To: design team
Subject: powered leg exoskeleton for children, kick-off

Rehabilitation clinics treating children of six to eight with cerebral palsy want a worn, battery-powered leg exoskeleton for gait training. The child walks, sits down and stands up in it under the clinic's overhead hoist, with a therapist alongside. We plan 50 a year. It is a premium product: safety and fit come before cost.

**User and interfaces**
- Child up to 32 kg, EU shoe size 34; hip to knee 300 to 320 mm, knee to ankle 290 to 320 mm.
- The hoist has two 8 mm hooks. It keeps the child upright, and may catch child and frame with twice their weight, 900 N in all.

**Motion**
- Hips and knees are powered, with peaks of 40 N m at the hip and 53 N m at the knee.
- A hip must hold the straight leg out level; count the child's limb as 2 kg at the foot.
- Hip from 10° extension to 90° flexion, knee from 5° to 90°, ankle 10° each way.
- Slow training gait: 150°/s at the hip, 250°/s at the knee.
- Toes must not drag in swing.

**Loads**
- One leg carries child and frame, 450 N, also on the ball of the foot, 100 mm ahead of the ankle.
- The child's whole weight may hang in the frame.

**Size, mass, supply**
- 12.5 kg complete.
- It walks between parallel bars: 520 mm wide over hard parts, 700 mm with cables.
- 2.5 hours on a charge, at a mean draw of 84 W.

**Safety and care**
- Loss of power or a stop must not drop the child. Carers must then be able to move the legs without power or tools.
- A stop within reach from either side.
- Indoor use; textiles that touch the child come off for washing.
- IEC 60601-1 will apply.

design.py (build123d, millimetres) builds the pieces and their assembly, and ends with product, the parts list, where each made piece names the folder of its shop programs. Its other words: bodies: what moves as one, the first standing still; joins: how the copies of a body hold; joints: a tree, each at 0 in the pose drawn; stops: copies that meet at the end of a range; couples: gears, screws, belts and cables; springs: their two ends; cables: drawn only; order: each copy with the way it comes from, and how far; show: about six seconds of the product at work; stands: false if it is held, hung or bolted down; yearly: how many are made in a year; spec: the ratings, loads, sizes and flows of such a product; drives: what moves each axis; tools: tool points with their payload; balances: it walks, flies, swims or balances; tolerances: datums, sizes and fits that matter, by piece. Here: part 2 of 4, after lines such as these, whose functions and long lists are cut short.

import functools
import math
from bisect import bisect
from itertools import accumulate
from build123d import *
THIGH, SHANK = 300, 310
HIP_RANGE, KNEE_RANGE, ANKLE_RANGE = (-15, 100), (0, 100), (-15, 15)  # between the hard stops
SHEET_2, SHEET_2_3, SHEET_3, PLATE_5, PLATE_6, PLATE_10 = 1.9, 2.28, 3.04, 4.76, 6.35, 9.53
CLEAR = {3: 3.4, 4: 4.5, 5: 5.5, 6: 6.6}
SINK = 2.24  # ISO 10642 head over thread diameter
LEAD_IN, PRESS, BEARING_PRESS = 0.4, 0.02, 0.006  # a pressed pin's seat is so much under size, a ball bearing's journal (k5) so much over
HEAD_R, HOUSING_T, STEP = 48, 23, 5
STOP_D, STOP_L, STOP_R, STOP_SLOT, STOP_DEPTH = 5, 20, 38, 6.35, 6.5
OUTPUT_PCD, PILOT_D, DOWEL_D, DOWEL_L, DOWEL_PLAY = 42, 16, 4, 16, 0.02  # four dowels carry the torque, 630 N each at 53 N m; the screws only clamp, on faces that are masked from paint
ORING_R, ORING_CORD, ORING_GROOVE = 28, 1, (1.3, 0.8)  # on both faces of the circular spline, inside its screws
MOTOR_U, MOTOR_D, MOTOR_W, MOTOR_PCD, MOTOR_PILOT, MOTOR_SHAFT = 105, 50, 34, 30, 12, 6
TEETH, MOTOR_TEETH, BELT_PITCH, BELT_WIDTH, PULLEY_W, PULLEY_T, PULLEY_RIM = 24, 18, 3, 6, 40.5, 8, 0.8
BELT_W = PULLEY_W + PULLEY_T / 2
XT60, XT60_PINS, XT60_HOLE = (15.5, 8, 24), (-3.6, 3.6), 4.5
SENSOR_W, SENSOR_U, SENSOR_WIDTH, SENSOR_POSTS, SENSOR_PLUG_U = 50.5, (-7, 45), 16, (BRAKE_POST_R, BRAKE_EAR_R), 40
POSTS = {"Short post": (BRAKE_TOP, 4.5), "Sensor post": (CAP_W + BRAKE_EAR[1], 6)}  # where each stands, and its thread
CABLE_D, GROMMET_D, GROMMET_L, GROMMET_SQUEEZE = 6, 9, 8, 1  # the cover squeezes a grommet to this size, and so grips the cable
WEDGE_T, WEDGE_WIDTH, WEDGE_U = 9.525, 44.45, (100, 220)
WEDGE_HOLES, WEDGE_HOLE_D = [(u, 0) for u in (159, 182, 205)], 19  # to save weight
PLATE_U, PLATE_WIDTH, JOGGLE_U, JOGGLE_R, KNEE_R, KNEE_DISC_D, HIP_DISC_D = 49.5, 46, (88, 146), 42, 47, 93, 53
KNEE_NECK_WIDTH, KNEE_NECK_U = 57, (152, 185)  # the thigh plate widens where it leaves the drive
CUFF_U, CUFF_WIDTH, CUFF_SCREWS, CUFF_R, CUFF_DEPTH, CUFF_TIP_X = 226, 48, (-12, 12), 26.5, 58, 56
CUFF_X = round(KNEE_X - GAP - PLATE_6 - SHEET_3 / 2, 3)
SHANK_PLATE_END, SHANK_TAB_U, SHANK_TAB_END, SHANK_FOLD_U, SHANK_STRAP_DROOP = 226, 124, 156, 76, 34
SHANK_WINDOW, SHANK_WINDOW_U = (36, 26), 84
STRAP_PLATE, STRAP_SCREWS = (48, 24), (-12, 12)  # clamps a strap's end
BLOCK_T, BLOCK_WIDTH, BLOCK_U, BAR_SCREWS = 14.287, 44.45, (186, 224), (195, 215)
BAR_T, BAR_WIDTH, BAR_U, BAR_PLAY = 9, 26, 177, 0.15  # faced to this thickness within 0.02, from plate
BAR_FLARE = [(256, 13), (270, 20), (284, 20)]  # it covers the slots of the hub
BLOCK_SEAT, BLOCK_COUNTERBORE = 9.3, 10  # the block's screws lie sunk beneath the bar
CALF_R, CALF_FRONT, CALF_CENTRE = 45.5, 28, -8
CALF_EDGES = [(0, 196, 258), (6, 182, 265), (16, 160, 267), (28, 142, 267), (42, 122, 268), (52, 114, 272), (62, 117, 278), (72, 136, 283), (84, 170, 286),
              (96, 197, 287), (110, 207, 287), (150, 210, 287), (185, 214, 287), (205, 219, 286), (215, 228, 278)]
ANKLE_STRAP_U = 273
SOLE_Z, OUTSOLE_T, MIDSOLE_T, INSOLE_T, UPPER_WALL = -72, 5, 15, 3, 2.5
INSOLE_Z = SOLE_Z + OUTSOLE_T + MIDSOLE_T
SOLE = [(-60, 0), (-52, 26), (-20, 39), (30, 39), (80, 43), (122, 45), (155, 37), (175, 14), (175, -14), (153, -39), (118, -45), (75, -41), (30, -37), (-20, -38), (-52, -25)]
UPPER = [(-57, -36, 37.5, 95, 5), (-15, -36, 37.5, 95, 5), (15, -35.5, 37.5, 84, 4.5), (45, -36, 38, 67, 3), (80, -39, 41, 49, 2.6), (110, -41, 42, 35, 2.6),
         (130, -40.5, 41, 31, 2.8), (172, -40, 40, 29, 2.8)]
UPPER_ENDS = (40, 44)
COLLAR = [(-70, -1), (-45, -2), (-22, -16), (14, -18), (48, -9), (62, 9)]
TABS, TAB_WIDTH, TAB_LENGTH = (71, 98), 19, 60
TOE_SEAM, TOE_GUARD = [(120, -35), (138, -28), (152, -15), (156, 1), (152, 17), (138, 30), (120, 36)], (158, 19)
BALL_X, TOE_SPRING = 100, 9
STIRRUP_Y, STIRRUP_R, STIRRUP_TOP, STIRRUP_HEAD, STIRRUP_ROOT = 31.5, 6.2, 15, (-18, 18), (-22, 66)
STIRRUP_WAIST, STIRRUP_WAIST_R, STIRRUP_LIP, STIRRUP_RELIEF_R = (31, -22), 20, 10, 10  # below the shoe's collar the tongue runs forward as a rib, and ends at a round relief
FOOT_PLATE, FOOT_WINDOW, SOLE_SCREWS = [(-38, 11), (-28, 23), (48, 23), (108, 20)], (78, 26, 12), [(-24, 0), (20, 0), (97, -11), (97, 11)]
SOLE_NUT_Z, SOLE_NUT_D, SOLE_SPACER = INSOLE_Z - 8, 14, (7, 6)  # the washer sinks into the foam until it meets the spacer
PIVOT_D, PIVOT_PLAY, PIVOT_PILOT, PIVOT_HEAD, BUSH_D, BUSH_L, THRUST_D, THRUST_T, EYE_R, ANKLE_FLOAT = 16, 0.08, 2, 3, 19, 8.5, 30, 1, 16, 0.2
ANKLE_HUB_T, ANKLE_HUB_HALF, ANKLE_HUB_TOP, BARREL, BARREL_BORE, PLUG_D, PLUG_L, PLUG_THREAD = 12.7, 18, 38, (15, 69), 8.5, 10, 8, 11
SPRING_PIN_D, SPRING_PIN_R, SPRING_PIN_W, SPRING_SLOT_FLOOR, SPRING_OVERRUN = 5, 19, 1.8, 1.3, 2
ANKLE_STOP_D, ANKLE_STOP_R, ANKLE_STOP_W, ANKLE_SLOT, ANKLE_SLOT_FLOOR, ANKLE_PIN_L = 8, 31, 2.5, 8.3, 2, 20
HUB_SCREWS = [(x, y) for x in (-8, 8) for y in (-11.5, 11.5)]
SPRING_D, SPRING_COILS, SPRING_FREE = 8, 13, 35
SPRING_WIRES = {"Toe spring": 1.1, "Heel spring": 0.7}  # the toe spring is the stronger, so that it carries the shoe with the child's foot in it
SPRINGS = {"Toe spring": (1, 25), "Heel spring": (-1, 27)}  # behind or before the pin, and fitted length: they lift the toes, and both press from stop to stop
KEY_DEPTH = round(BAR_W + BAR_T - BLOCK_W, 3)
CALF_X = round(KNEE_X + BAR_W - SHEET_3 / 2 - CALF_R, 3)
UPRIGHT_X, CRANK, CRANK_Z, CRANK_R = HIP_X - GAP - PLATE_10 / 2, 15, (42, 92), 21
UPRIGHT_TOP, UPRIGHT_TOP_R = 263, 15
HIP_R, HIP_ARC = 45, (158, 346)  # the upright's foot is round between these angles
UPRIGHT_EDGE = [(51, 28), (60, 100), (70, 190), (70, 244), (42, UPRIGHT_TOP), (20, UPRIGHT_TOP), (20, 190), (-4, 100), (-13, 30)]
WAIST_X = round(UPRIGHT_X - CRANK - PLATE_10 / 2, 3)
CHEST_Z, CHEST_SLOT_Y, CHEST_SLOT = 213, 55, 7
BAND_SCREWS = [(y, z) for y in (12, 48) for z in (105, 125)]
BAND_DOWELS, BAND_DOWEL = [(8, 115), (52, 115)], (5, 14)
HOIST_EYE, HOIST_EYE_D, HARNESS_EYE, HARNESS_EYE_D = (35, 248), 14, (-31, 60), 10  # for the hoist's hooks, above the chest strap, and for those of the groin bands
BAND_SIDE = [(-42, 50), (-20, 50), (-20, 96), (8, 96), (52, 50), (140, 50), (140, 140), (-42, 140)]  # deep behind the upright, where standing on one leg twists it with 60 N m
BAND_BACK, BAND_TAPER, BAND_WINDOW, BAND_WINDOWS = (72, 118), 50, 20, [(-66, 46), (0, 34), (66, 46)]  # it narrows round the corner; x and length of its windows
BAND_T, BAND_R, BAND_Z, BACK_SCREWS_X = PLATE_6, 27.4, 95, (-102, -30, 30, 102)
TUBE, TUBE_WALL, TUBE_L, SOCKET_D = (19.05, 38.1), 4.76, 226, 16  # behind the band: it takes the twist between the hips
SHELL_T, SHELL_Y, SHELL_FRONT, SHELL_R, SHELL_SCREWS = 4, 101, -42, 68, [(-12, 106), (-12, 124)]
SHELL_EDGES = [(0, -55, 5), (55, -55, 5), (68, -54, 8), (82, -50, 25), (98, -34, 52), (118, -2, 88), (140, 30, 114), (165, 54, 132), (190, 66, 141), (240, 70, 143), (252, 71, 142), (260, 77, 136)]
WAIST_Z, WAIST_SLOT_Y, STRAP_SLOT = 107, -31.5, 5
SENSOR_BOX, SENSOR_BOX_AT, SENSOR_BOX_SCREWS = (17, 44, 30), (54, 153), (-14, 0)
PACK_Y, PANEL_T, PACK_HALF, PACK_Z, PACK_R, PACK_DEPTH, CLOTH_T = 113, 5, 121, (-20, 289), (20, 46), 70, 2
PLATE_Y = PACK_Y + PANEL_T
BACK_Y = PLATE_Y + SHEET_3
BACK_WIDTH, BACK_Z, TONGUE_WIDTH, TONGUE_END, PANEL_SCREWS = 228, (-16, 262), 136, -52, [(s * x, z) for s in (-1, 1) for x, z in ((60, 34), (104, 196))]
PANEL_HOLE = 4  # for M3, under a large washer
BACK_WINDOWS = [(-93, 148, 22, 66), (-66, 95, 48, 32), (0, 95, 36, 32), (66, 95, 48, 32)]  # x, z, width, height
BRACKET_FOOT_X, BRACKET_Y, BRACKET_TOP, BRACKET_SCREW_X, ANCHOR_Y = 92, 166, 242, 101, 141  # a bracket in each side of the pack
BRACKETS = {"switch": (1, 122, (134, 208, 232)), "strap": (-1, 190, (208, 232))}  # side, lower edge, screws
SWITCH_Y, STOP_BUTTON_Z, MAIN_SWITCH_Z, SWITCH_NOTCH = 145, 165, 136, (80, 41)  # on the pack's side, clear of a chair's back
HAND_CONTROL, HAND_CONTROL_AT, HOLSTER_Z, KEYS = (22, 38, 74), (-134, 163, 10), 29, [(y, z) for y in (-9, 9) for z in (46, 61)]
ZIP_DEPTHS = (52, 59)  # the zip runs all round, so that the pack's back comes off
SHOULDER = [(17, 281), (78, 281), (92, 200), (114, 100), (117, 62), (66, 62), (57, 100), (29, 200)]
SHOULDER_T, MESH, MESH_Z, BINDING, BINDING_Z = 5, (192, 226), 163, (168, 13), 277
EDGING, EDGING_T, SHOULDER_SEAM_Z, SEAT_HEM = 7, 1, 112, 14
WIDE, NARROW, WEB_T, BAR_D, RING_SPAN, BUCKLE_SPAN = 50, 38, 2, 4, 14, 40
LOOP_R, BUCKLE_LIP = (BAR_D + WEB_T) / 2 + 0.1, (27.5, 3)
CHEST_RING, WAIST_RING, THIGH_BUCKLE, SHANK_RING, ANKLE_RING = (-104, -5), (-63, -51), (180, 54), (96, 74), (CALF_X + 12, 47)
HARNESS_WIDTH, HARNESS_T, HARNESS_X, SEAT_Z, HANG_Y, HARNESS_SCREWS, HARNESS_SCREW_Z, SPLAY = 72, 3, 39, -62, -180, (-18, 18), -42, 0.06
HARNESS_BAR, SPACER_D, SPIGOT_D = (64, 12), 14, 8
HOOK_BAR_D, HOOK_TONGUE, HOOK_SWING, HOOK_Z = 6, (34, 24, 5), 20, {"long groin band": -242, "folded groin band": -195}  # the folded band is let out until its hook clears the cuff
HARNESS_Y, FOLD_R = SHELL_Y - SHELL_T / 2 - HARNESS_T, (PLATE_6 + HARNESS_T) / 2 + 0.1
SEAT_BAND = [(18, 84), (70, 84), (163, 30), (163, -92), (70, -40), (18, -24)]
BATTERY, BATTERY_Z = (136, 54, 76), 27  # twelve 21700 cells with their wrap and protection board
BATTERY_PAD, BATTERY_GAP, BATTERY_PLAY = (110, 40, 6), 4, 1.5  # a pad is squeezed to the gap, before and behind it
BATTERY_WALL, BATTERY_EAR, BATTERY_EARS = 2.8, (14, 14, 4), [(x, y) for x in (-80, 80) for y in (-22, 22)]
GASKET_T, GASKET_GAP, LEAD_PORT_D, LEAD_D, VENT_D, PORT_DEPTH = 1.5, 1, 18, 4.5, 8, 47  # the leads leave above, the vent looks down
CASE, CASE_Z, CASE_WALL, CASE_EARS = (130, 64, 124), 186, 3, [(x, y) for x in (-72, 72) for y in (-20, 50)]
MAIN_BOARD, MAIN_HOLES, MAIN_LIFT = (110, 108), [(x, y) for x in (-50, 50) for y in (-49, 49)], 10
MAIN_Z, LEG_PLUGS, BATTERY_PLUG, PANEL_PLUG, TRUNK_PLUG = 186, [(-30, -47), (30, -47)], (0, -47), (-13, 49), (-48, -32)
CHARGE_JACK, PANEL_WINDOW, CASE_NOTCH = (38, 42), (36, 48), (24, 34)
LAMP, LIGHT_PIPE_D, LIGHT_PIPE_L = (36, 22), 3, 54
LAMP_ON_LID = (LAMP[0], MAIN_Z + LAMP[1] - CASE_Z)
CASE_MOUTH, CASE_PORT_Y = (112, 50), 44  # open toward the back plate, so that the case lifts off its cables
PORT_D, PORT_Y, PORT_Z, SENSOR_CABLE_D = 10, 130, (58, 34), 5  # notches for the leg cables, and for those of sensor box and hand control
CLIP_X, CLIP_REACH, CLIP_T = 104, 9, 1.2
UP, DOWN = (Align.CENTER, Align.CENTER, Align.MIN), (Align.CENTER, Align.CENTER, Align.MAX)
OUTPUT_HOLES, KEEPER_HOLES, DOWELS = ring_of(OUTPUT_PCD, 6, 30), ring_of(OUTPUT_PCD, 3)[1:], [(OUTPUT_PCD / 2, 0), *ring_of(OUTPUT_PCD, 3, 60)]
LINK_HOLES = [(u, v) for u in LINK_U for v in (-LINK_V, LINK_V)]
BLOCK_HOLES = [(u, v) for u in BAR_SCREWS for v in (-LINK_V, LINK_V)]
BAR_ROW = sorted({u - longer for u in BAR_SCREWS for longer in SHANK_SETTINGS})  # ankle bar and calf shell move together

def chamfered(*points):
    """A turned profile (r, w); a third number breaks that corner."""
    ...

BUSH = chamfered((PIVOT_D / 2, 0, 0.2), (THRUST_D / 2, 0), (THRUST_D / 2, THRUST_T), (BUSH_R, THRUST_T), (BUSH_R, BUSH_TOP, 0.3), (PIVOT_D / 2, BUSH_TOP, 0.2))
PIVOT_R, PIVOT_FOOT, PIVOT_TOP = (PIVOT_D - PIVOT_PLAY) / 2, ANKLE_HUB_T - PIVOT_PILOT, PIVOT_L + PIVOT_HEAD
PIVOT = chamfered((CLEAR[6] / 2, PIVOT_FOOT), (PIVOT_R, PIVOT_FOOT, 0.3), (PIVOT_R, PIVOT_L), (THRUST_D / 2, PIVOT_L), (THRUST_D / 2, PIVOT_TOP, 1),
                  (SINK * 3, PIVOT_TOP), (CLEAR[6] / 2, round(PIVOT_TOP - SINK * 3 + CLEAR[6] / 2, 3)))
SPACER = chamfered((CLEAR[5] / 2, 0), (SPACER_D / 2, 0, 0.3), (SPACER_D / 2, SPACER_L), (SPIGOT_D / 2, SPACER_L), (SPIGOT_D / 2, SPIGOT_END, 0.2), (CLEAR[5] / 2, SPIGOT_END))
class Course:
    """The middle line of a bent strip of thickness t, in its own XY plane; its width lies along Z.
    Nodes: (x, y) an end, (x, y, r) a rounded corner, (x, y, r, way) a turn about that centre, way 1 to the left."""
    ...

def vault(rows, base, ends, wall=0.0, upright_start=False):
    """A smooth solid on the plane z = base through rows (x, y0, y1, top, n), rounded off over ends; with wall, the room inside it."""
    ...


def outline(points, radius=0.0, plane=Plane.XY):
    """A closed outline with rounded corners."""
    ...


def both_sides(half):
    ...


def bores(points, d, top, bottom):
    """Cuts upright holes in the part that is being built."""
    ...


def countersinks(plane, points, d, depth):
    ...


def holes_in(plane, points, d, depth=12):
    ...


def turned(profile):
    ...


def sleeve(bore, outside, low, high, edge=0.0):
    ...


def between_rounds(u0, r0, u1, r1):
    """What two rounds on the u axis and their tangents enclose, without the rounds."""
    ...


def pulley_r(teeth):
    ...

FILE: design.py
def make_pulley(bore, teeth):
    r = pulley_r(teeth)
    with BuildPart() as pulley:
        with BuildSketch(Plane.XY.offset(PULLEY_W)):
            Circle(r)
            with PolarLocations(r - 0.3, teeth, 180 / teeth):
                Circle(0.95, mode=Mode.SUBTRACT)
        extrude(amount=PULLEY_T)
        with Locations((0, 0, PULLEY_W), (0, 0, PULLEY_W + PULLEY_T - PULLEY_RIM)):
            Cylinder(r + 2.4, PULLEY_RIM, align=UP)
        bores([(0, 0)], bore, PULLEY_W + PULLEY_T, PULLEY_W)
        with Locations(Plane((0, 0, BELT_W), z_dir=(1, 0, 0))):
            Cylinder(1.5, r + 1, align=UP, mode=Mode.SUBTRACT)
    return pulley.part


def make_belt(teeth):
    big, small = pulley_r(TEETH), pulley_r(teeth)
    with BuildPart() as belt:
        with BuildSketch(Plane.XY.offset(BELT_W)):
            for back, mode in ((1.2, Mode.ADD), (0, Mode.SUBTRACT)):
                add(between_rounds(0, big + back, MOTOR_U, small + back), mode=mode)
                for u, r in ((0, big), (MOTOR_U, small)):
                    with Locations((u, 0)):
                        Circle(r + back, mode=mode)
            with Locations(*both_sides([(u, big + (small - big) * u / MOTOR_U - 0.3) for u in range(3 * BELT_PITCH, MOTOR_U - 2 * BELT_PITCH, BELT_PITCH)])):
                Circle(0.85)
        extrude(amount=BELT_WIDTH / 2, both=True)
    return belt.part


def make_post(name):
    foot, thread = POSTS[name]
    with BuildPart() as post:
        with BuildSketch():
            RegularPolygon(2.5, 6, major_radius=False)
        extrude(amount=SENSOR_W - foot)
        Cylinder(1.5, thread, align=DOWN)
        bores([(0, 0)], 3, SENSOR_W - foot, SENSOR_W - foot - 7)
    return post.part


def make_plug(length, width, height):
    """A header with its latched plug in it."""
    with BuildPart() as plug:
        Box(length, width, height * 0.55, align=UP)
        Box(length - 1.2, width - 1, height, align=UP)
        with Locations((0, width / 2, height * 0.4)):
            Box(3, 2, height * 0.5, align=UP)
    return plug.part


def make_block(length, width, height, edge=0.0):
    with BuildPart() as block:
        Box(length, width, height, align=UP)
        if edge:
            fillet(block.edges(), edge)
    return block.part


# ---- Standard parts

def make_screw(kind, d, length):
    r, tip = d / 2, 0.12 * d
    key = {"cap": {3: 2.5, 4: 3, 5: 4}, "set": {3: 1.5, 10: 5}}.get(kind, {3: 2, 4: 2.5, 5: 3, 6: 4})[d]
    top = {"cap": d, "button": 0.55 * d}.get(kind, 0)
    with BuildPart() as screw:
        with BuildSketch(Plane.XZ):
            with BuildLine():
                neck = (r, -(SINK - 1) * r if kind == "countersunk" else 0)
                Polyline((0, top), (0, -length), (r - tip, -length), (r, tip - length), neck)
                if kind == "cap":
                    head = {3: 2.75, 4: 3.5, 5: 4.25}[d]
                    Polyline(neck, (head, 0), (head, 0.9 * top), (head - 0.1 * top, top), (0, top))
                elif kind == "button":
                    Polyline(neck, (0.95 * d, 0), (0.95 * d, 0.15 * top))
                    RadiusArc((0.95 * d, 0.15 * top), (0.38 * d, top), -1.1 * d)
                    Line((0.38 * d, top), (0, top))
                elif kind == "countersunk":
                    Polyline(neck, (SINK * r, 0), (0, 0))
                else:
                    Line(neck, (0, 0))
            make_face()
        revolve(axis=Axis.Z)
        with BuildSketch(Plane.XY.offset(top)):
            RegularPolygon(key / 2, 6, major_radius=False)
        extrude(amount=-0.42 * d, mode=Mode.SUBTRACT)
    return screw.part


def make_nut(d, flats, height, collar=0.0):
    with BuildPart() as nut:
        with BuildSketch():
            RegularPolygon(flats / 2, 6, major_radius=False)
        extrude(amount=height)
        if collar:
            Cylinder(0.45 * flats, height + collar, align=UP)
        bores([(0, 0)], d, height + collar, 0)
    return nut.part


def make_pin(d, length):
    return turned(chamfered((0, 0), (d / 2, 0, d / 10), (d / 2, length, d / 10), (0, length)))


def make_oring():
    with BuildPart() as ring:
        Torus(ORING_R, ORING_CORD / 2)
    return ring.part


def make_cable_clip(d):
    """A P-clip on z = 0, with its screw at the origin and its cable along X."""
    with BuildPart() as clip:
        with BuildSketch(Plane.YZ):
            with Locations((CLIP_REACH, d / 2 + CLIP_T)):
                Circle(d / 2 + CLIP_T)
            with Locations((-4, 0)):
                Rectangle(CLIP_REACH + 4, 2 * CLIP_T, align=(Align.MIN, Align.MIN))
            with Locations((CLIP_REACH, d / 2 + CLIP_T)):
                Circle(d / 2, mode=Mode.SUBTRACT)
        extrude(amount=4, both=True)
        bores([(0, 0)], CLEAR[3], 2 * CLIP_T, 0)
    return clip.part


# ---- Legs

def stop_arc(radius, first, last, play=STOP_SLOT - STOP_D):
    """The middle line of the slot in which a stop pin runs from one angle to the other."""
    short = math.degrees(play / 2 / radius)
    return Edge.make_circle(radius, start_angle=first + short, end_angle=last - short)


def stop_slot(arc, width=STOP_SLOT):
    with BuildSketch() as slot:
        SlotArc(arc, width)
    return slot.sketch


def output_holes(plane, dowel=True):
    holes_in(plane, OUTPUT_HOLES, CLEAR[4], 30)
    if dowel:
        holes_in(plane, DOWELS, DOWEL_D + DOWEL_PLAY, 30)
        holes_in(plane, [(0, 0)], PILOT_D, 30)


def make_disc(d):
    with BuildPart() as disc:
        Cylinder(d / 2, SHEET_2, align=UP)
        output_holes(Plane.XY, dowel=False)
    return disc.part


def make_hip_disc():
    return make_disc(HIP_DISC_D)


def make_knee_disc():
    return make_disc(KNEE_DISC_D)


THIGH_PLATE_W = (-STEP - PLATE_6 / 2, -STEP - WEDGE_T - PLATE_6 / 2)
THIGH_PLATE = Course(PLATE_6, (PLATE_U, THIGH_PLATE_W[0]), *((u, w, JOGGLE_R) for u, w in zip(JOGGLE_U, THIGH_PLATE_W)), (THIGH + KNEE_R + 1, THIGH_PLATE_W[1]))


@functools.cache
def make_right_thigh_plate():
    with BuildSketch() as shape:
        add(outline(both_sides([(PLATE_U, PLATE_WIDTH / 2), (KNEE_NECK_U[0], PLATE_WIDTH / 2), (KNEE_NECK_U[1], KNEE_NECK_WIDTH / 2), (THIGH, KNEE_NECK_WIDTH / 2)])[::-1], 5))
        with Locations((THIGH, 0)):
            Circle(KNEE_R)
            add(stop_slot(stop_arc(STOP_R, *KNEE_RANGE)), mode=Mode.SUBTRACT)
        fillet([p for p in shape.vertices() if abs(math.hypot(p.X - THIGH, p.Y) - KNEE_R) < 0.01 and p.X < THIGH], 40)
    with BuildPart() as plate:
        extrude(THIGH_PLATE.section(Plane.XZ), KNEE_R + 1, both=True)
        extrude(shape.sketch, 40, both=True, mode=Mode.INTERSECT)
        bores(LINK_HOLES, CLEAR[5], 0, -30)
        bores([(CUFF_U + u, 0) for u in CUFF_SCREWS], 5, 0, -30)
        output_holes(Plane((THIGH, 0, THIGH_PLATE_W[1])))
    return plate.part


def make_left_thigh_plate():
    return mirror(make_right_thigh_plate(), Plane.XZ)


WEDGE_SLOPE = WEDGE_T / (JOGGLE_U[1] - JOGGLE_U[0])
WEDGE_KNEE_U = JOGGLE_U[1] + 3.5


def make_thigh_wedge():
    nose = WEDGE_T - (WEDGE_KNEE_U - WEDGE_U[0]) * WEDGE_SLOPE
    with BuildPart() as wedge:
        extrude(outline([(WEDGE_U[0], 0), (WEDGE_U[0], -nose), (WEDGE_KNEE_U, -WEDGE_T), (WEDGE_U[1], -WEDGE_T), (WEDGE_U[1], 0)], plane=Plane.XZ), WEDGE_WIDTH / 2, both=True)
        bores(LINK_HOLES[2:], CLEAR[5], 0, -WEDGE_T)
        bores(WEDGE_HOLES, WEDGE_HOLE_D, 0, -WEDGE_T)
    return wedge.part


CUFF = Course(SHEET_3, (133, 43), (CUFF_X, 25, CUFF_R), (CUFF_X, -CUFF_DEPTH, CUFF_R), (CUFF_TIP_X, -CUFF_DEPTH))
CUFF_SLOT_IN = 9


def make_thigh_cuff():
    with BuildPart() as cuff:
        extrude(CUFF.section(), CUFF_WIDTH / 2, both=True)
        for end in (CUFF.face(0, CUFF_SLOT_IN), CUFF.face(2, -CUFF_SLOT_IN)):
            with BuildSketch(end):
                RectangleRounded(STRAP_SLOT, NARROW + 2, 1.5)
            extrude(amount=SHEET_3, both=True, mode=Mode.SUBTRACT)
        holes_in(Plane.YZ.offset(CUFF_X), [(0, z) for z in CUFF_SCREWS], CLEAR[5])
    return cuff.part


TAB_HOLES = [(SHANK_TAB_U + u, 0) for u in STRAP_SCREWS]


def make_shank_plate():
    with BuildPart() as plate:
        with BuildSketch():
            with Locations(((PLATE_U + SHANK_PLATE_END) / 2, 0)):
                RectangleRounded(SHANK_PLATE_END - PLATE_U, PLATE_WIDTH, 6)
            with Locations((SHANK_WINDOW_U, 0)):
                RectangleRounded(*SHANK_WINDOW, 6, mode=Mode.SUBTRACT)
        extrude(amount=-PLATE_5)
        bores(LINK_HOLES[:4] + BLOCK_HOLES, CLEAR[5], 0, -PLATE_5)
        bores(TAB_HOLES, 4, 0, -PLATE_5)
    return plate.part


def make_strap_plate():
    with BuildPart() as plate:
        with BuildSketch():
            RectangleRounded(*STRAP_PLATE, 5)
        extrude(amount=SHEET_2)
        bores([(x, 0) for x in STRAP_SCREWS], CLEAR[4], SHEET_2, 0)
    return plate.part


def make_ankle_block():
    with BuildPart() as block:
        with Locations((sum(BLOCK_U) / 2, 0, 0)):
            Box(BLOCK_U[1] - BLOCK_U[0], BLOCK_WIDTH, BLOCK_T, align=UP)
            Box(BLOCK_U[1] - BLOCK_U[0], BAR_WIDTH + BAR_PLAY, KEY_DEPTH, align=UP, mode=Mode.SUBTRACT)  # its flanks take the bar's moment
        bores(BLOCK_HOLES, CLEAR[5], BLOCK_T, 0)
        bores(BLOCK_HOLES, BLOCK_COUNTERBORE, BLOCK_SEAT, 0)
        bores([(u, 0) for u in BAR_SCREWS], 5, BLOCK_T, 0)
    return block.part


def ankle_bar_blank(t):
    with BuildPart() as blank:
        with BuildSketch() as shape:
            add(outline(both_sides([(BAR_U, BAR_WIDTH / 2), *BAR_FLARE, (SHANK, EYE_R)])[::-1]))
            fillet([p for p in shape.vertices() if p.X < SHANK - 1], 8)
            with Locations((SHANK, 0)):
                Circle(EYE_R)
        extrude(amount=t)
    return blank.part


BAR_PINS = [(SHANK - SPRING_PIN_R, SPRING_PIN_D), (SHANK - ANKLE_STOP_R, ANKLE_STOP_D)]


def make_ankle_bar():
    with BuildPart() as bar:
        add(ankle_bar_blank(BAR_T))
        bores([(u, 0) for u in BAR_ROW], CLEAR[5], BAR_T, 0)
        bores([(SHANK, 0)], BUSH_D, BAR_T, 0)
        for u, d in BAR_PINS:
            bores([(u, 0)], d - PRESS, BAR_T, 0)
    return bar.part


def make_ankle_bush():
    return turned(BUSH)


def make_ankle_pin():  # its screw draws it tight against the floor of the hub's pilot
    return turned(PIVOT)


ANKLE_SLOTS = {"stop": (stop_slot(stop_arc(ANKLE_STOP_R, *(180 + a for a in ANKLE_RANGE), ANKLE_SLOT - ANKLE_STOP_D), ANKLE_SLOT), ANKLE_SLOT_FLOOR),
               "spring": (stop_slot(stop_arc(SPRING_PIN_R, 180 + ANKLE_RANGE[0] - SPRING_OVERRUN, 180 + ANKLE_RANGE[1] + SPRING_OVERRUN)), SPRING_SLOT_FLOOR)}
BARREL_ENDS = [Plane((-SPRING_PIN_R, s * BARREL[1] / 2, ANKLE_HUB_T / 2), x_dir=(1, 0, 0), z_dir=(0, s, 0)) for s in (-1, 1)]


def ankle_hub_blank():
    with BuildPart() as blank:
        with BuildSketch() as shape:
            with Locations((EYE_R, 0)):
                Rectangle(EYE_R + ANKLE_HUB_TOP + 1, 2 * ANKLE_HUB_HALF, align=(Align.MAX, Align.CENTER))
            Circle(ANKLE_HUB_TOP, mode=Mode.INTERSECT)
            fillet(shape.vertices().group_by(Axis.X)[-1], 8)
            with Locations((-SPRING_PIN_R, 0)):
                Rectangle(*BARREL)
            fillet([p for p in shape.vertices() if p.X < -1 and abs(p.Y) > 1], 3)
        extrude(amount=ANKLE_HUB_T)
    return blank.part


def make_ankle_hub():  # both pins' slots are blind, and the bar covers them
    with BuildPart() as hub:
        add(ankle_hub_blank())
        holes_in(BARREL_ENDS[0], [(0, 0)], BARREL_BORE, 2 * BARREL[1] + 2)
        for end in BARREL_ENDS:
            holes_in(end, [(0, 0)], PLUG_D, 2 * PLUG_THREAD)
        for slot, floor in ANKLE_SLOTS.values():
            extrude(slot.moved(Pos(0, 0, floor)), ANKLE_HUB_T, dir=(0, 0, 1), mode=Mode.SUBTRACT)
        bores([(0, 0)], PIVOT_D, ANKLE_HUB_T, PIVOT_FOOT)
        bores([(0, 0)], 6, ANKLE_HUB_T, 0)
        bores(HUB_SCREWS, 4, ANKLE_HUB_T, 0)
    return hub.part


def coil(name):
    return sleeve(SPRING_D - 2 * SPRING_WIRES[name], SPRING_D, 0, SPRINGS[name][1])


def make_toe_spring():
    return coil("Toe spring")


def make_heel_spring():
    return coil("Heel spring")


# Across a leg, X is the distance from the body's middle, Y is forward and Z runs down the link
CALF = Course(SHEET_3, (CALF_X + CALF_R, CALF_FRONT), (CALF_X, CALF_CENTRE, CALF_R, -1), (CALF_X - CALF_R, CALF_FRONT))


@functools.cache
def make_right_calf_shell():
    with BuildPart() as shell:
        extrude(CALF.section(), SHANK, dir=(0, 0, 1))
        add(CALF.between(CALF_EDGES), mode=Mode.INTERSECT)
        holes_in(Plane.YZ.offset(CALF_X + CALF_R), [(0, u) for u in BAR_ROW], CLEAR[5])
        holes_in(Plane.YZ.offset(CALF_X - CALF_R), [(0, ANKLE_STRAP_U)], 3)
    return shell.part


def make_left_calf_shell():
    return mirror(make_right_calf_shell(), Plane.YZ)


STIRRUP = Course(SHEET_3, (STIRRUP_Y, STIRRUP_TOP), (STIRRUP_Y, INSOLE_Z + SHEET_3 / 2, STIRRUP_R), (-FOOT_PLATE[1][1], INSOLE_Z + SHEET_3 / 2))
STIRRUP_FACE = Plane((0, STIRRUP_Y - SHEET_3 / 2, 0), x_dir=(0, 0, -1), z_dir=(0, -1, 0))  # toward the child's ankle; the screws lie flush in it


def foot_plate():
    """With the neck that is bent up at its outer side, and the relief before it."""
    (heel, toe), neck = STIRRUP_ROOT, STIRRUP_Y - STIRRUP_R
    with BuildSketch() as plate:
        add(outline(both_sides(FOOT_PLATE)[::-1], 8))
        with Locations((heel, 0)):
            Rectangle(toe + STIRRUP_RELIEF_R - heel, neck, align=Align.MIN)
        with Locations((toe + STIRRUP_RELIEF_R, neck)):
            Circle(STIRRUP_RELIEF_R, mode=Mode.SUBTRACT)
        fillet(plate.vertices().sort_by_distance((toe + 2 * STIRRUP_RELIEF_R, neck, 0))[0], 6)
    return plate.sketch


@functools.cache
def make_right_stirrup():
    (heel, toe), bend = STIRRUP_ROOT, INSOLE_Z + SHEET_3 / 2 + STIRRUP_R
    with BuildSketch(Plane.XZ) as tongue:
        add(outline([(heel, INSOLE_Z - 1), (toe, INSOLE_Z - 1), (toe, bend + STIRRUP_LIP), STIRRUP_WAIST, (STIRRUP_HEAD[1], STIRRUP_TOP), (STIRRUP_HEAD[0], STIRRUP_TOP), (heel, bend + 2)]))
        *_, lip, _, head = tongue.vertices().group_by(Axis.Y)
        fillet(lip + head, 6)
        fillet(tongue.vertices().sort_by_distance((*STIRRUP_WAIST, 0))[0], STIRRUP_WAIST_R)
    with BuildPart() as stirrup:
        extrude(STIRRUP.section(Plane.YZ), toe + 1, both=True)
        extrude(tongue.sketch, STIRRUP_Y + SHEET_3, both=True, mode=Mode.INTERSECT)
        split(bisect_by=Plane.XZ, keep=Keep.BOTTOM)
        extrude(foot_plate().moved(Pos(0, 0, INSOLE_Z)), SHEET_3, dir=(0, 0, 1))
        with BuildSketch(Plane.XY.offset(INSOLE_Z)):
            with Locations((FOOT_WINDOW[0], 0)):
                SlotOverall(*FOOT_WINDOW[1:])
        extrude(amount=SHEET_3, mode=Mode.SUBTRACT)
        countersinks(Plane.XY.offset(INSOLE_Z + SHEET_3), SOLE_SCREWS, 4, SHEET_3)
        countersinks(STIRRUP_FACE, HUB_SCREWS, 4, SHEET_3)
    return stirrup.part


def make_left_stirrup():
    return mirror(make_right_stirrup(), Plane.XZ)


def sole_above(low):
    """The sole from that height up; it curves up toward the toe."""
    with BuildPart() as layer:
        with BuildSketch(Plane.XY.offset(low)):
            with BuildLine():
                Spline(*SOLE, periodic=True)
            make_face()
        extrude(amount=INSOLE_Z - low, dir=(0, 0, 1))
        with BuildSketch(Plane.XZ):
            with BuildLine():
                heel = Line((-70, low), (BALL_X, low))
                toe = TangentArc(heel @ 1, (180, low + TOE_SPRING), tangent=(1, 0))
                Polyline(toe @ 1, (180, 0), (-70, 0), heel @ 0)
            make_face()
        extrude(amount=60, both=True, mode=Mode.INTERSECT)
    return layer.part


def toe_guard():
    with BuildPart() as guard:
        extrude(outline(both_sides([TOE_GUARD, (200, TOE_GUARD[1])]), plane=Plane.XY.offset(SOLE_Z - 1)), OUTSOLE_T + MIDSOLE_T + 2, dir=(0, 0, 1))
    return guard.part


@functools.cache
def make_right_outsole():
    with BuildPart() as sole:
        add(sole_above(SOLE_Z))
        add(sole_above(SOLE_Z + OUTSOLE_T) - toe_guard(), mode=Mode.SUBTRACT)
        bores(SOLE_SCREWS, SOLE_NUT_D, INSOLE_Z, SOLE_Z)
    return sole.part


@functools.cache
def make_right_midsole():
    with BuildPart() as sole:
        add(sole_above(SOLE_Z + OUTSOLE_T))
        add(toe_guard(), mode=Mode.SUBTRACT)
        bores(SOLE_SCREWS, SOLE_SPACER[0], INSOLE_Z, SOLE_Z)
        bores(SOLE_SCREWS, SOLE_NUT_D, SOLE_NUT_Z, SOLE_Z)
    return sole.part


@functools.cache
def make_right_upper():
    last = lambda wall: vault([(x, y0, y1, INSOLE_Z + high, n) for x, y0, y1, high, n in UPPER], INSOLE_Z, UPPER_ENDS, wall, upright_start=True)
    with BuildPart() as tabs:
        with BuildSketch(Plane.XY.offset(INSOLE_Z + 10)):
            with Locations(*((x, 2) for x in TABS)):
                RectangleRounded(TAB_WIDTH, TAB_LENGTH, 6)
        extrude(amount=70)
        add(last(-3), mode=Mode.INTERSECT)
    with BuildPart() as welt:
        with BuildSketch(Plane.XY.offset(INSOLE_Z + 4)):
            SlotArc(Edge.make_spline([Vector(p) for p in TOE_SEAM]), 2.6)
        extrude(amount=60, dir=(0, 0, 1))
        add(last(-2), mode=Mode.INTERSECT)
    with BuildPart() as throat:  # the tongue lies deeper, between and before the tabs
        with BuildSketch(Plane.XY.offset(INSOLE_Z + 10)):
            for x, length in ((sum(TABS) / 2, 6), (TABS[1] + TAB_WIDTH / 2 + 8, 14)):
                with Locations((x, 2)):
                    RectangleRounded(length, 26, 2.5)
        extrude(amount=70)
        add(last(1.6), mode=Mode.SUBTRACT)
    with BuildPart() as upper:
        add(last(0))
        add([tabs.part, welt.part])
        add(last(UPPER_WALL), mode=Mode.SUBTRACT)
        with BuildSketch(Plane.XZ):
            with BuildLine():
                Spline(*COLLAR)
                Polyline(COLLAR[-1], (COLLAR[-1][0], 70), (COLLAR[0][0], 70), COLLAR[0])
            make_face()
        extrude(amount=60, both=True, mode=Mode.SUBTRACT)
        add(throat.part, mode=Mode.SUBTRACT)
    return upper.part


def make_left_outsole():
    return mirror(make_right_outsole(), Plane.XZ)


def make_left_midsole():
    return mirror(make_right_midsole(), Plane.XZ)


def make_left_upper():
    return mirror(make_right_upper(), Plane.XZ)


def make_insole():
    with BuildPart() as insole:
        shape = outline(both_sides([(-48, 14), (-28, 26), (STIRRUP_ROOT[1] + 2, 26), (110, 34), (140, 29), (158, 10)]), 12)
        extrude(shape.moved(Pos(0, 0, INSOLE_Z)), SHEET_3 + INSOLE_T, dir=(0, 0, 1))
        with Locations(((FOOT_PLATE[0][0] + FOOT_PLATE[-1][0]) / 2, 0, INSOLE_Z)):
            Box(FOOT_PLATE[-1][0] - FOOT_PLATE[0][0] + 1, 80, SHEET_3, align=UP, mode=Mode.SUBTRACT)
    return insole.part


# ---- Trunk

UPRIGHT = Course(PLATE_10, (UPRIGHT_X, -50), (UPRIGHT_X, CRANK_Z[0], CRANK_R), (UPRIGHT_X - CRANK, CRANK_Z[1], CRANK_R), (UPRIGHT_X - CRANK, UPRIGHT_TOP + 1))
HIP_FACE = Plane((UPRIGHT_X, 0, 0), x_dir=(0, 0, -1), z_dir=(1, 0, 0))  # X down, Y to the back


HIP_STOP = stop_arc(STOP_R, -HIP_RANGE[1], -HIP_RANGE[0])

@functools.cache
def bare_upright():
    with BuildSketch(Plane.YZ) as shape:
        with BuildLine():
            foot = CenterArc((0, 0), HIP_R, HIP_ARC[0], HIP_ARC[1] - HIP_ARC[0])
            Polyline(foot @ 1, *UPRIGHT_EDGE, foot @ 0)
        make_face()
        fillet([p for p in shape.vertices() if 0 < p.Y < CHEST_Z], 8)
        fillet([p for p in shape.vertices() if p.Y > CHEST_Z], UPRIGHT_TOP_R)
        with Locations((CHEST_SLOT_Y, CHEST_Z)):
            RectangleRounded(CHEST_SLOT, WIDE + 3, 2, mode=Mode.SUBTRACT)
        with Locations(HOIST_EYE):
            Circle(HOIST_EYE_D / 2, mode=Mode.SUBTRACT)
    with BuildPart() as upright:
        extrude(UPRIGHT.section(Plane.XZ), 100, both=True)
        extrude(shape.sketch, 200, both=True, mode=Mode.INTERSECT)
        output_holes(HIP_FACE)
        holes_in(Plane.YZ.offset(UPRIGHT_X - CRANK), BAND_SCREWS, CLEAR[5])
        holes_in(Plane.YZ.offset(UPRIGHT_X - CRANK), BAND_DOWELS, BAND_DOWEL[0] + 0.03)
    return upright.part


def grooved_upright():  # the stop pin's groove is blind, so that no finger gets into it
    with BuildPart() as upright:
        add(bare_upright())
        extrude(HIP_FACE.offset(PLATE_10 / 2) * stop_slot(HIP_STOP), STOP_DEPTH, dir=(-1, 0, 0), mode=Mode.SUBTRACT)
    return upright.part


BOX_HOLES = [(SENSOR_BOX_AT[0] + y, SENSOR_BOX_AT[1]) for y in SENSOR_BOX_SCREWS]


def make_right_upright():
    with BuildPart() as upright:
        add(grooved_upright())
        countersinks(Plane((WAIST_X, 0, 0), x_dir=(0, 1, 0), z_dir=(-1, 0, 0)), [(y, -z) for y, z in BOX_HOLES], 3, 12)
    return upright.part


def make_left_upright():
    return mirror(grooved_upright(), Plane.YZ)


def horseshoe(t, x, front, back, r):
    return Course(t, (-x, front), (-x, back, r), (x, back, r), (x, front))


BAND_X = WAIST_X - BAND_T / 2
BAND = horseshoe(BAND_T, BAND_X, BAND_SIDE[0][0], BACK_Y + BAND_T / 2, BAND_R)


def waist_slot(side, t):
    with BuildSketch(side) as slot:
        with Locations((WAIST_SLOT_Y, WAIST_Z)):
            RectangleRounded(STRAP_SLOT, WIDE + 2, 1.5)
    return extrude(slot.sketch, t, both=True, mode=Mode.PRIVATE)


def band_taper(s):
    """What is cut from the band's edges round one corner, square to the sheet."""
    end, (low, high) = BAND.starts[1], (BAND_SIDE[0][1] - 2, BAND_SIDE[-1][1] + 2)
    stations = [(end - BAND_TAPER * (1 - k / 8), k / 8) for k in range(9)]
    frame = lambda q, z0, z1: Wire.make_polygon([BAND.at(q if s < 0 else BAND.length - q, aside * BAND_T) + Vector(0, 0, z) for aside, z in ((-1, z0), (1, z0), (1, z1), (-1, z1))])
    return [Solid.make_loft([frame(q, far + math.copysign(5, far - near), far + (near - far) * part) for q, part in stations]) for far, near in zip((low, high), BAND_BACK)]


def make_pelvic_band():  # its ends carry the waist belt and the groin bands' hooks
    with BuildPart() as band:
        extrude(BAND.section(), 200, dir=(0, 0, 1))
        extrude(outline(BAND_SIDE, 6, Plane.YZ), 200, both=True, mode=Mode.INTERSECT)
        with Locations((0, BACK_Y, BAND_BACK[0] - 20), (0, BACK_Y, BAND_BACK[1] + 20)):
            Box(2 * (BAND_X - BAND_R), 4 * BAND_T, 40, mode=Mode.SUBTRACT)
        add(band_taper(-1) + band_taper(1), mode=Mode.SUBTRACT)
        with BuildSketch(Plane.XZ.offset(-BACK_Y)):
            for x, length in BAND_WINDOWS:
                with Locations((x, BAND_Z)):
                    SlotOverall(length, BAND_WINDOW)
        extrude(amount=2 * BAND_T, both=True, mode=Mode.SUBTRACT)
        for s in (-1, 1):
            side = Plane.YZ.offset(s * BAND_X)
            for points, d in ((BAND_SCREWS, 5), (SHELL_SCREWS, 4), (BAND_DOWELS, BAND_DOWEL[0] - PRESS), ([HARNESS_EYE], HARNESS_EYE_D)):
                holes_in(side, points, d)
            add(waist_slot(side, BAND_T), mode=Mode.SUBTRACT)
        holes_in(Plane.XZ.offset(-BACK_Y), [(x, BAND_Z) for x in BACK_SCREWS_X], CLEAR[5], 3 * BAND_T)
    return band.part


def make_cross_tube():  # its nuts sit inside, on the wall at z = 0
    depth, height = TUBE
    with BuildPart() as tube:
        with BuildSketch(Plane.YZ):
            with Locations((0, depth / 2)):
                Rectangle(height, depth)
                Rectangle(height - 2 * TUBE_WALL, depth - 2 * TUBE_WALL, mode=Mode.SUBTRACT)
        extrude(amount=TUBE_L / 2, both=True)
        bores([(x, 0) for x in BACK_SCREWS_X], CLEAR[5], TUBE_WALL, 0)
        bores([(x, 0) for x in BACK_SCREWS_X], SOCKET_D, depth, depth - TUBE_WALL)
    return tube.part


SHELL_X = WAIST_X - BAND_T - SHELL_T / 2
SHELL = horseshoe(SHELL_T, SHELL_X, SHELL_FRONT, SHELL_Y, SHELL_R)
HARNESS_HOLES = [(s * HARNESS_X + x, HARNESS_SCREW_Z) for s in (-1, 1) for x in HARNESS_SCREWS]


def make_lumbar_shell():
    middle = SHELL.length / 2
    edges = [(middle - s, *z) for s, *z in SHELL_EDGES[:0:-1]] + [(middle + s, *z) for s, *z in SHELL_EDGES]
    with BuildPart() as shell:
        extrude(SHELL.section(), 200, both=True)
        add(SHELL.between(edges), mode=Mode.INTERSECT)
        for s in (-1, 1):
            side = Plane.YZ.offset(s * SHELL_X)
            holes_in(side, SHELL_SCREWS, CLEAR[4])
            add(waist_slot(side, SHELL_T), mode=Mode.SUBTRACT)
        holes_in(Plane.XZ.offset(-SHELL_Y), HARNESS_HOLES, SPIGOT_D + 0.5)
    return shell.part


# Flat pieces of the back are drawn as seen from the front: X to the right, Y up, Z toward the wearer
CASE_HOLES = [(x, CASE_Z + y) for x, y in CASE_EARS]
BATTERY_SCREWS = [(x, BATTERY_Z + y) for x, y in BATTERY_EARS]
STANDOFFS = [(x, MAIN_Z + y) for x, y in MAIN_HOLES]
BACK_HOLES = [(x, BAND_Z) for x in BACK_SCREWS_X]
CLIP_SCREWS = [(s * CLIP_X, z - CLIP_REACH) for z in PORT_Z for s in (-1, 1)]
BRACKET_SCREWS = [(s * BRACKET_SCREW_X, z) for s, _, heights in BRACKETS.values() for z in heights]
ANCHOR_HOLES = [(ANCHOR_Y, CHEST_Z + z) for z in STRAP_SCREWS]
BACK_THREADS = PANEL_SCREWS + CASE_HOLES + CLIP_SCREWS


def make_back_plate():  # its tongue reaches out of the pack and carries the harness
    with BuildPart() as plate:
        with BuildSketch() as shape:
            half = [(BACK_WIDTH / 2, BACK_Z[1]), (BACK_WIDTH / 2, BACK_Z[0]), (TONGUE_WIDTH / 2, BACK_Z[0]), (TONGUE_WIDTH / 2, TONGUE_END)]
            Polygon(*half[::-1], *((-x, z) for x, z in half), align=None)
            for row, radius in ((-1, 20), (0, 10)):
                fillet(shape.vertices().group_by(Axis.Y)[row], radius)
            fillet([p for p in shape.vertices() if abs(p.Y - BACK_Z[0]) < 0.01 and abs(p.X) > TONGUE_WIDTH / 2 + 1], 14)
            fillet([p for p in shape.vertices() if abs(p.Y - BACK_Z[0]) < 0.01 and abs(p.X) < TONGUE_WIDTH / 2 + 1], 3)
            for x, z, *size in BACK_WINDOWS:
                with Locations((x, z)):
                    RectangleRounded(*size, 8, mode=Mode.SUBTRACT)
        extrude(amount=SHEET_3)
        bores(BACK_HOLES, CLEAR[5], SHEET_3, 0)
        bores(HARNESS_HOLES, CLEAR[5], SHEET_3, 0)
        bores(BACK_THREADS, 3, SHEET_3, 0)
        bores(BRACKET_SCREWS + BATTERY_SCREWS, 4, SHEET_3, 0)
        bores(STANDOFFS, 4.2, SHEET_3, 0)
    return plate.part


BRACKET_X = PACK_HALF - CLOTH_T


def bracket_course(s):
    x, y = s * (BRACKET_X - SHEET_3 / 2), BACK_Y + SHEET_3 / 2
    return Course(SHEET_3, (s * BRACKET_FOOT_X, y), (x, y, 1.5 * SHEET_3 + 0.02), (x, BRACKET_Y))


def bracket(name):
    s, low, heights = BRACKETS[name]
    with BuildPart() as angle:
        extrude(bracket_course(s).section(Plane.XY.offset(low)), BRACKET_TOP - low, dir=(0, 0, 1))
        fillet(angle.edges().filter_by(Axis.X).group_by(Axis.Y)[-1], 6)
        holes_in(Plane.XZ.offset(-BACK_Y), [(s * BRACKET_SCREW_X, z) for z in heights], CLEAR[4])
        holes_in(Plane.XZ.offset(-BACK_Y), [(x, z) for x, z in PANEL_SCREWS if s * x > BRACKET_FOOT_X], CLEAR[4])  # room for a screw's tip
        holes_in(Plane.YZ.offset(s * BRACKET_X), ANCHOR_HOLES, 4)
    return angle.part


def make_strap_bracket():
    return bracket("strap")


def make_switch_bracket():
    with BuildPart() as angle:
        add(bracket("switch"))
        holes_in(Plane.YZ.offset(BRACKET_X), [(SWITCH_Y, STOP_BUTTON_Z)], 16.3)
        with Locations((BRACKET_X, SWITCH_Y, MAIN_SWITCH_Z)):
            Box(10, 19.2, 12.9, mode=Mode.SUBTRACT)
    return angle.part


def pack_outline(inset=0.0):
    with BuildSketch() as shape:
        with Locations((0, sum(PACK_Z) / 2)):
            Rectangle(2 * (PACK_HALF - inset), PACK_Z[1] - PACK_Z[0] - 2 * inset)
        for end, radius in zip((0, -1), PACK_R):
            fillet(shape.vertices().group_by(Axis.Y)[end], radius - inset)
    return shape.sketch


def make_pack_front():
    with BuildPart() as panel:
        extrude(pack_outline(), PANEL_T)
        bores(PANEL_SCREWS, PANEL_HOLE, PANEL_T, 0)
        bores(BACK_HOLES, 11, PANEL_T, 0)  # room for screw heads
    return panel.part


def make_pack_back():
    with BuildPart() as panel:
        with BuildSketch():
            add(pack_outline())
            with Locations((-CHARGE_JACK[0], CASE_Z + (CHARGE_JACK[1] + LAMP_ON_LID[1]) / 2)):
                RectangleRounded(*PANEL_WINDOW, 10, mode=Mode.SUBTRACT)
        extrude(amount=CLOTH_T)
    return panel.part


GUSSET_X, GUSSET_Z = PACK_HALF - CLOTH_T / 2, (PACK_Z[0] + CLOTH_T / 2, PACK_Z[1] - CLOTH_T / 2)
GUSSET = Course(CLOTH_T, (0.5, GUSSET_Z[0]), *((s * GUSSET_X, GUSSET_Z[k], PACK_R[k] - CLOTH_T / 2) for s, k in ((1, 0), (1, 1), (-1, 1), (-1, 0))), (-0.5, GUSSET_Z[0]))


def pack_wall(start, end):
    return extrude(GUSSET.section(Plane.XY.offset(-start)), end - start, dir=(0, 0, -1), mode=Mode.PRIVATE)


def make_pack_rim():
    with BuildPart() as rim:
        add(pack_wall(ZIP_DEPTHS[1], PACK_DEPTH))
    return rim.part


def make_pack_gusset():  # with zip, rim and back it is a hood that slides on from behind: all its notches are open to the front
    with BuildPart() as gusset:
        add(pack_wall(0, ZIP_DEPTHS[0]))
        with Locations((0, BAND_Z, 0)):
            Box(3 * PACK_HALF, 48, 22, mode=Mode.SUBTRACT)
        with Locations((0, PACK_Z[0], 0)):
            Box(TONGUE_WIDTH + 8, 10, 8, mode=Mode.SUBTRACT)
        with BuildSketch(Plane.YZ.offset(GUSSET_X)):  # for stop button and main switch
            with Locations((STOP_BUTTON_Z + 15 - SWITCH_NOTCH[0] / 2, 0)):
                RectangleRounded(SWITCH_NOTCH[0], 2 * SWITCH_NOTCH[1], 8)
        extrude(amount=CLOTH_T, both=True, mode=Mode.SUBTRACT)
        with BuildSketch(Plane.YZ):
            with Locations(*((z, 0) for z in PORT_Z)):
                SlotCenterToCenter(2 * (PORT_Y - PLATE_Y), PORT_D, rotation=90)
        extrude(amount=PACK_HALF + 1, both=True, mode=Mode.SUBTRACT)
        holes_in(Plane.YZ, [(z, PLATE_Y - y) for y, z in ANCHOR_HOLES], CLEAR[4], 3 * PACK_HALF)
    return gusset.part


def make_piping():
    with BuildPart() as cord:
        seam = pack_outline(-1.6).wire()
        with BuildSketch(Plane(seam @ 0, z_dir=seam % 0)):
            Circle(1.8)
        sweep(path=seam)
    return cord.part


def make_zip():
    with BuildPart() as zip_:
        add(pack_wall(*ZIP_DEPTHS))
        with Locations(*((x, PACK_Z[1] + 2.5, -sum(ZIP_DEPTHS) / 2) for x in (-26, 14))):
            Box(12, 5, 6)
    return zip_.part


def flat(points, radius, t):
    with BuildPart() as piece:
        extrude(outline(points, radius), t, dir=(0, 0, 1))
    return piece.part


def make_shoulder_strap():  # sewn down flat, as a back pad; the chest strap holds the trunk
    return flat(SHOULDER, 6, SHOULDER_T)


def make_shoulder_edging():
    with BuildPart() as tape:
        with BuildSketch():
            add(outline(SHOULDER, 6))
            add(offset(outline(SHOULDER), -EDGING, mode=Mode.PRIVATE), mode=Mode.SUBTRACT)
            with Locations((PACK_HALF / 2, SHOULDER_SEAM_Z)):
                Rectangle(PACK_HALF, 3)
            add(outline(SHOULDER, 6), mode=Mode.INTERSECT)
        extrude(amount=EDGING_T)
    return tape.part


def patch(size, z, radius):
    with BuildPart() as piece:
        with BuildSketch():
            with Locations((0, z)):
                RectangleRounded(*size, radius)
        extrude(amount=CLOTH_T)
    return piece.part


def make_back_mesh():
    return patch(MESH, MESH_Z, 24)


def make_top_binding():
    return patch(BINDING, BINDING_Z, 3)


def make_harness_bar():  # it clamps a groin band's end, and lies in its fold
    with BuildPart() as bar:
        with BuildSketch():
            RectangleRounded(*HARNESS_BAR, 4)
        extrude(amount=PLATE_6)
        bores([(x, 0) for x in HARNESS_SCREWS], 5, PLATE_6, 0)
    return bar.part


def make_harness_spacer():  # its spigot passes shell and band, so that the screw draws metal on metal
    return turned(SPACER)


def make_seat_band():
    return flat(SEAT_BAND, 5, HARNESS_T)


def make_seat_hem():
    outer, inner = Vector(SEAT_BAND[3]), Vector(SEAT_BAND[4])
    inner += (outer - inner) * 0.16  # it ends at the groin band's edge
    return flat([tuple(p)[:2] for p in (outer, inner, inner + Vector(0, SEAT_HEM), outer + Vector(0, SEAT_HEM))], 5, EDGING_T)


BATTERY_ROOM = (BATTERY[0] + 2 * BATTERY_PLAY, BATTERY[2] + 2 * BATTERY_PLAY)
BATTERY_CASE = tuple(size + 2 * BATTERY_WALL for size in BATTERY_ROOM)
LEAD_PORT, VENT = (Plane((0, s * BATTERY_CASE[1] / 2, PORT_DEPTH), x_dir=(1, 0, 0), z_dir=(0, s, 0)) for s in (1, -1))


def make_battery_case():  # the back plate, at z = 0, closes it toward the child; its ears stop on the plate, and so set the gasket's squeeze
    depth = BATTERY[1] + 2 * BATTERY_GAP
    with BuildPart() as case:
        with BuildSketch():
            with Locations(*BATTERY_EARS):
                RectangleRounded(*BATTERY_EAR[:2], 3)
        extrude(amount=BATTERY_EAR[2])
        with BuildSketch(Plane.XY.offset(GASKET_GAP)):
            with Locations(*((0, y) for _, y in BATTERY_EARS[:2])):
                Rectangle(2 * BATTERY_EARS[-1][0], BATTERY_EAR[1])
        extrude(amount=BATTERY_EAR[2] - GASKET_GAP)
        with BuildSketch(Plane.XY.offset(GASKET_GAP)):
            RectangleRounded(*BATTERY_CASE, 4 + BATTERY_WALL)
        extrude(amount=depth + BATTERY_WALL - GASKET_GAP)
        with BuildSketch():
            RectangleRounded(*BATTERY_ROOM, 4)
        extrude(amount=depth, mode=Mode.SUBTRACT)
        bores(BATTERY_EARS, CLEAR[4], BATTERY_EAR[2], 0)
        for wall, d in ((LEAD_PORT, LEAD_PORT_D), (VENT, VENT_D)):
            holes_in(wall, [(0, 0)], d)
    return case.part


def make_battery_gasket():
    with BuildPart() as gasket:
        with BuildSketch():
            RectangleRounded(*BATTERY_CASE, 4 + BATTERY_WALL)
            RectangleRounded(*BATTERY_ROOM, 4, mode=Mode.SUBTRACT)
        extrude(amount=GASKET_T)
    return gasket.part


def make_battery_grommet():
    r = (LEAD_PORT_D + GROMMET_SQUEEZE / 2) / 2
    with BuildPart() as grommet:
        add(turned(chamfered((0, -BATTERY_WALL - 1), (r, -BATTERY_WALL - 1, 0.5), (r, 0), (r + 2, 0), (r + 2, 1.5, 0.5), (0, 1.5))))
        bores([(x, 0) for x in XT60_PINS], LEAD_D, 2, -2 * BATTERY_WALL)
    return grommet.part


def make_control_case():  # open toward the back plate at z = 0
    width, depth, height = CASE
    with BuildPart() as case:
        with BuildSketch():
            RectangleRounded(width, height, 8)
        extrude(amount=depth)
        with Locations(*((x - math.copysign(1, x), y, 0) for x, y in CASE_EARS)):
            Box(14, 14, 3, align=UP)
        with BuildSketch():
            RectangleRounded(width - 2 * CASE_WALL, height - 2 * CASE_WALL, 8 - CASE_WALL)
        extrude(amount=depth - CASE_WALL, mode=Mode.SUBTRACT)
        bores(CASE_EARS, CLEAR[3] + 0.2, 3, 0)
        bores([CHARGE_JACK], 8.5, depth, 0)
        bores([LAMP_ON_LID], LIGHT_PIPE_D + 0.4, depth, 0)
        with Locations((-width / 2, 0, 0)):  # for the leads of stop button and main switch
            Box(4 * CASE_WALL, *CASE_NOTCH, align=UP, mode=Mode.SUBTRACT)
        with BuildSketch(Plane.XZ.offset(height / 2)):
            RectangleRounded(CASE_MOUTH[0], 2 * CASE_MOUTH[1], 5)
        extrude(amount=2 * CASE_WALL, both=True, mode=Mode.SUBTRACT)
    return case.part


def make_stop_button():
    return turned(chamfered((0, -26), (7.5, -26), (7.5, -12), (8, -12), (8, 0), (11, 0), (11, 3), (6, 3), (6, 10), (15, 10), (15, 19, 3), (0, 19)))


def make_main_switch():
    with BuildPart() as switch:
        Box(19, 12.7, 11, align=DOWN)
        Box(7.8, 4.8, 17.1, align=DOWN)
        Box(21, 15, 2, align=UP)
        extrude(outline([(-8.3, 2), (8.3, 2), (8.3, 5), (-8.3, 3)], plane=Plane.XZ), 5, both=True)
    return switch.part


def make_hand_control():  # the therapist's: a second stop button, and keys for stand up, walk, halt and sit down
    with BuildPart() as control:
        add(make_block(*HAND_CONTROL, 4))
        with Locations((0, 0, HAND_CONTROL[2])):
            add(turned(chamfered((0, 0), (6, 0), (6, 6), (11, 6), (11, 13, 2.5), (0, 13))))
        with Locations(Plane.YZ.offset(-HAND_CONTROL[0] / 2)), Locations(*KEYS):
            Cylinder(5, 2)
    return control.part


def make_light_pipe():
    r = LIGHT_PIPE_D / 2
    return turned(chamfered((0, -LIGHT_PIPE_L), (r, -LIGHT_PIPE_L, 0.3), (r, 0), (2.5, 0), (2.5, 1, 0.5), (0, 1)))


def make_charge_jack():
    return turned([(0, -13), (3.25, -13), (3.25, -8), (4, -8), (4, 0), (5, 0), (5, 2), (2.8, 2), (2.8, -7), (0, -7)])


def make_sensor_box():
    with BuildPart() as box:
        Box(SENSOR_BOX[1], SENSOR_BOX[2], SENSOR_BOX[0], align=UP)
        fillet(box.edges().filter_by(Axis.Z), 3)
        chamfer(box.edges().group_by(Axis.Z)[-1], 1)
        bores([(y, 0) for y in SENSOR_BOX_SCREWS], 3, 7, 0)
    return box.part


# ---- Straps, as they lie
# Each tail that is folded back through a ring, or through the waist belt's slots, closes on hook-and-loop tape that is sewn on; it is drawn as part of the webbing

def bar(centre, along):
    return centre[0] + along, centre[1], LOOP_R


def chest_side(s):
    """From the pack's side through the upright's slot and round its front edge."""
    outside = WAIST_X + PLATE_10 + 1.1
    return [(s * (PACK_HALF + 1), BRACKET_Y + 2), (s * (PACK_HALF + 1), 122, 12), (s * (PACK_HALF + 8), 100, 30), (s * (WAIST_X - 6), CHEST_SLOT_Y, 4), (s * outside, CHEST_SLOT_Y, 2.5 + 0.6), (s * outside, 15, 4)]


def waist_side(s):
    """Through the slot in lumbar shell and pelvic band, and round the band's front edge."""
    inside, outside = s * (SHELL_X - SHELL_T / 2 - 1.1), s * (WAIST_X + 1.1)
    return [(inside, SHELL_FRONT - 3, 4), (inside, WAIST_SLOT_Y + 0.5, LOOP_R), (outside, WAIST_SLOT_Y + 0.5, LOOP_R), (outside, SHELL_FRONT - 6, 4)]


def on_cuff(s, aside, *turn):
    """A node of a strap, so far along the cuff and so far outside its middle line."""
    return *tuple(CUFF.at(s, aside))[:2], *turn


def adjuster(s):
    """Round the bar at one end of the thigh buckle, and back under the lip that nips the tail."""
    return (*bar(THIGH_BUCKLE, s * BUCKLE_SPAN / 2), -s), (THIGH_BUCKLE[0] + s * BUCKLE_LIP[0], THIGH_BUCKLE[1] + BUCKLE_LIP[1], LOOP_R, s)


DROOP = Vector(-1, 0).rotate(Axis.Z, 180 - SHANK_STRAP_DROOP)  # in u and w: across the shank strap, as it hangs
TAB_W = -STEP - PLATE_5 - WEB_T / 2
SHANK_TAB = Course(WEB_T, (SHANK_TAB_END, TAB_W), (SHANK_FOLD_U, TAB_W - LOOP_R, LOOP_R, 1), tuple(Vector(SHANK_FOLD_U, TAB_W - LOOP_R) + DROOP * NARROW + DROOP.rotate(Axis.Z, -90) * LOOP_R)[:2])
ANKLE_SIDES = (CALF_X - CALF_R - 2.55, CALF_X + CALF_R + BAR_T + 2.65)
CLAMPED_Y = HARNESS_Y + HARNESS_T / 2
HOOK_R = (HOOK_BAR_D + HARNESS_T) / 2 + 0.1
GROIN = [(40, SEAT_Z - 2 * HARNESS_T), (CLAMPED_Y, SEAT_Z - 2 * HARNESS_T, 12), (CLAMPED_Y - FOLD_R, HARNESS_SCREW_Z + HARNESS_BAR[1] / 2, FOLD_R, 1),
         (CLAMPED_Y - 2 * FOLD_R, SEAT_Z, 9), (HANG_Y, SEAT_Z, 35)]  # a loop round the harness bar, sewn shut through the seat band
HOLSTER_X, HOLSTER_Y = (-PACK_HALF - WEB_T / 2, HAND_CONTROL_AT[0] - HAND_CONTROL[0] / 2 - 0.7), [HAND_CONTROL_AT[1] + s * (HAND_CONTROL[1] / 2 + 0.7) for s in (-1, 1)]
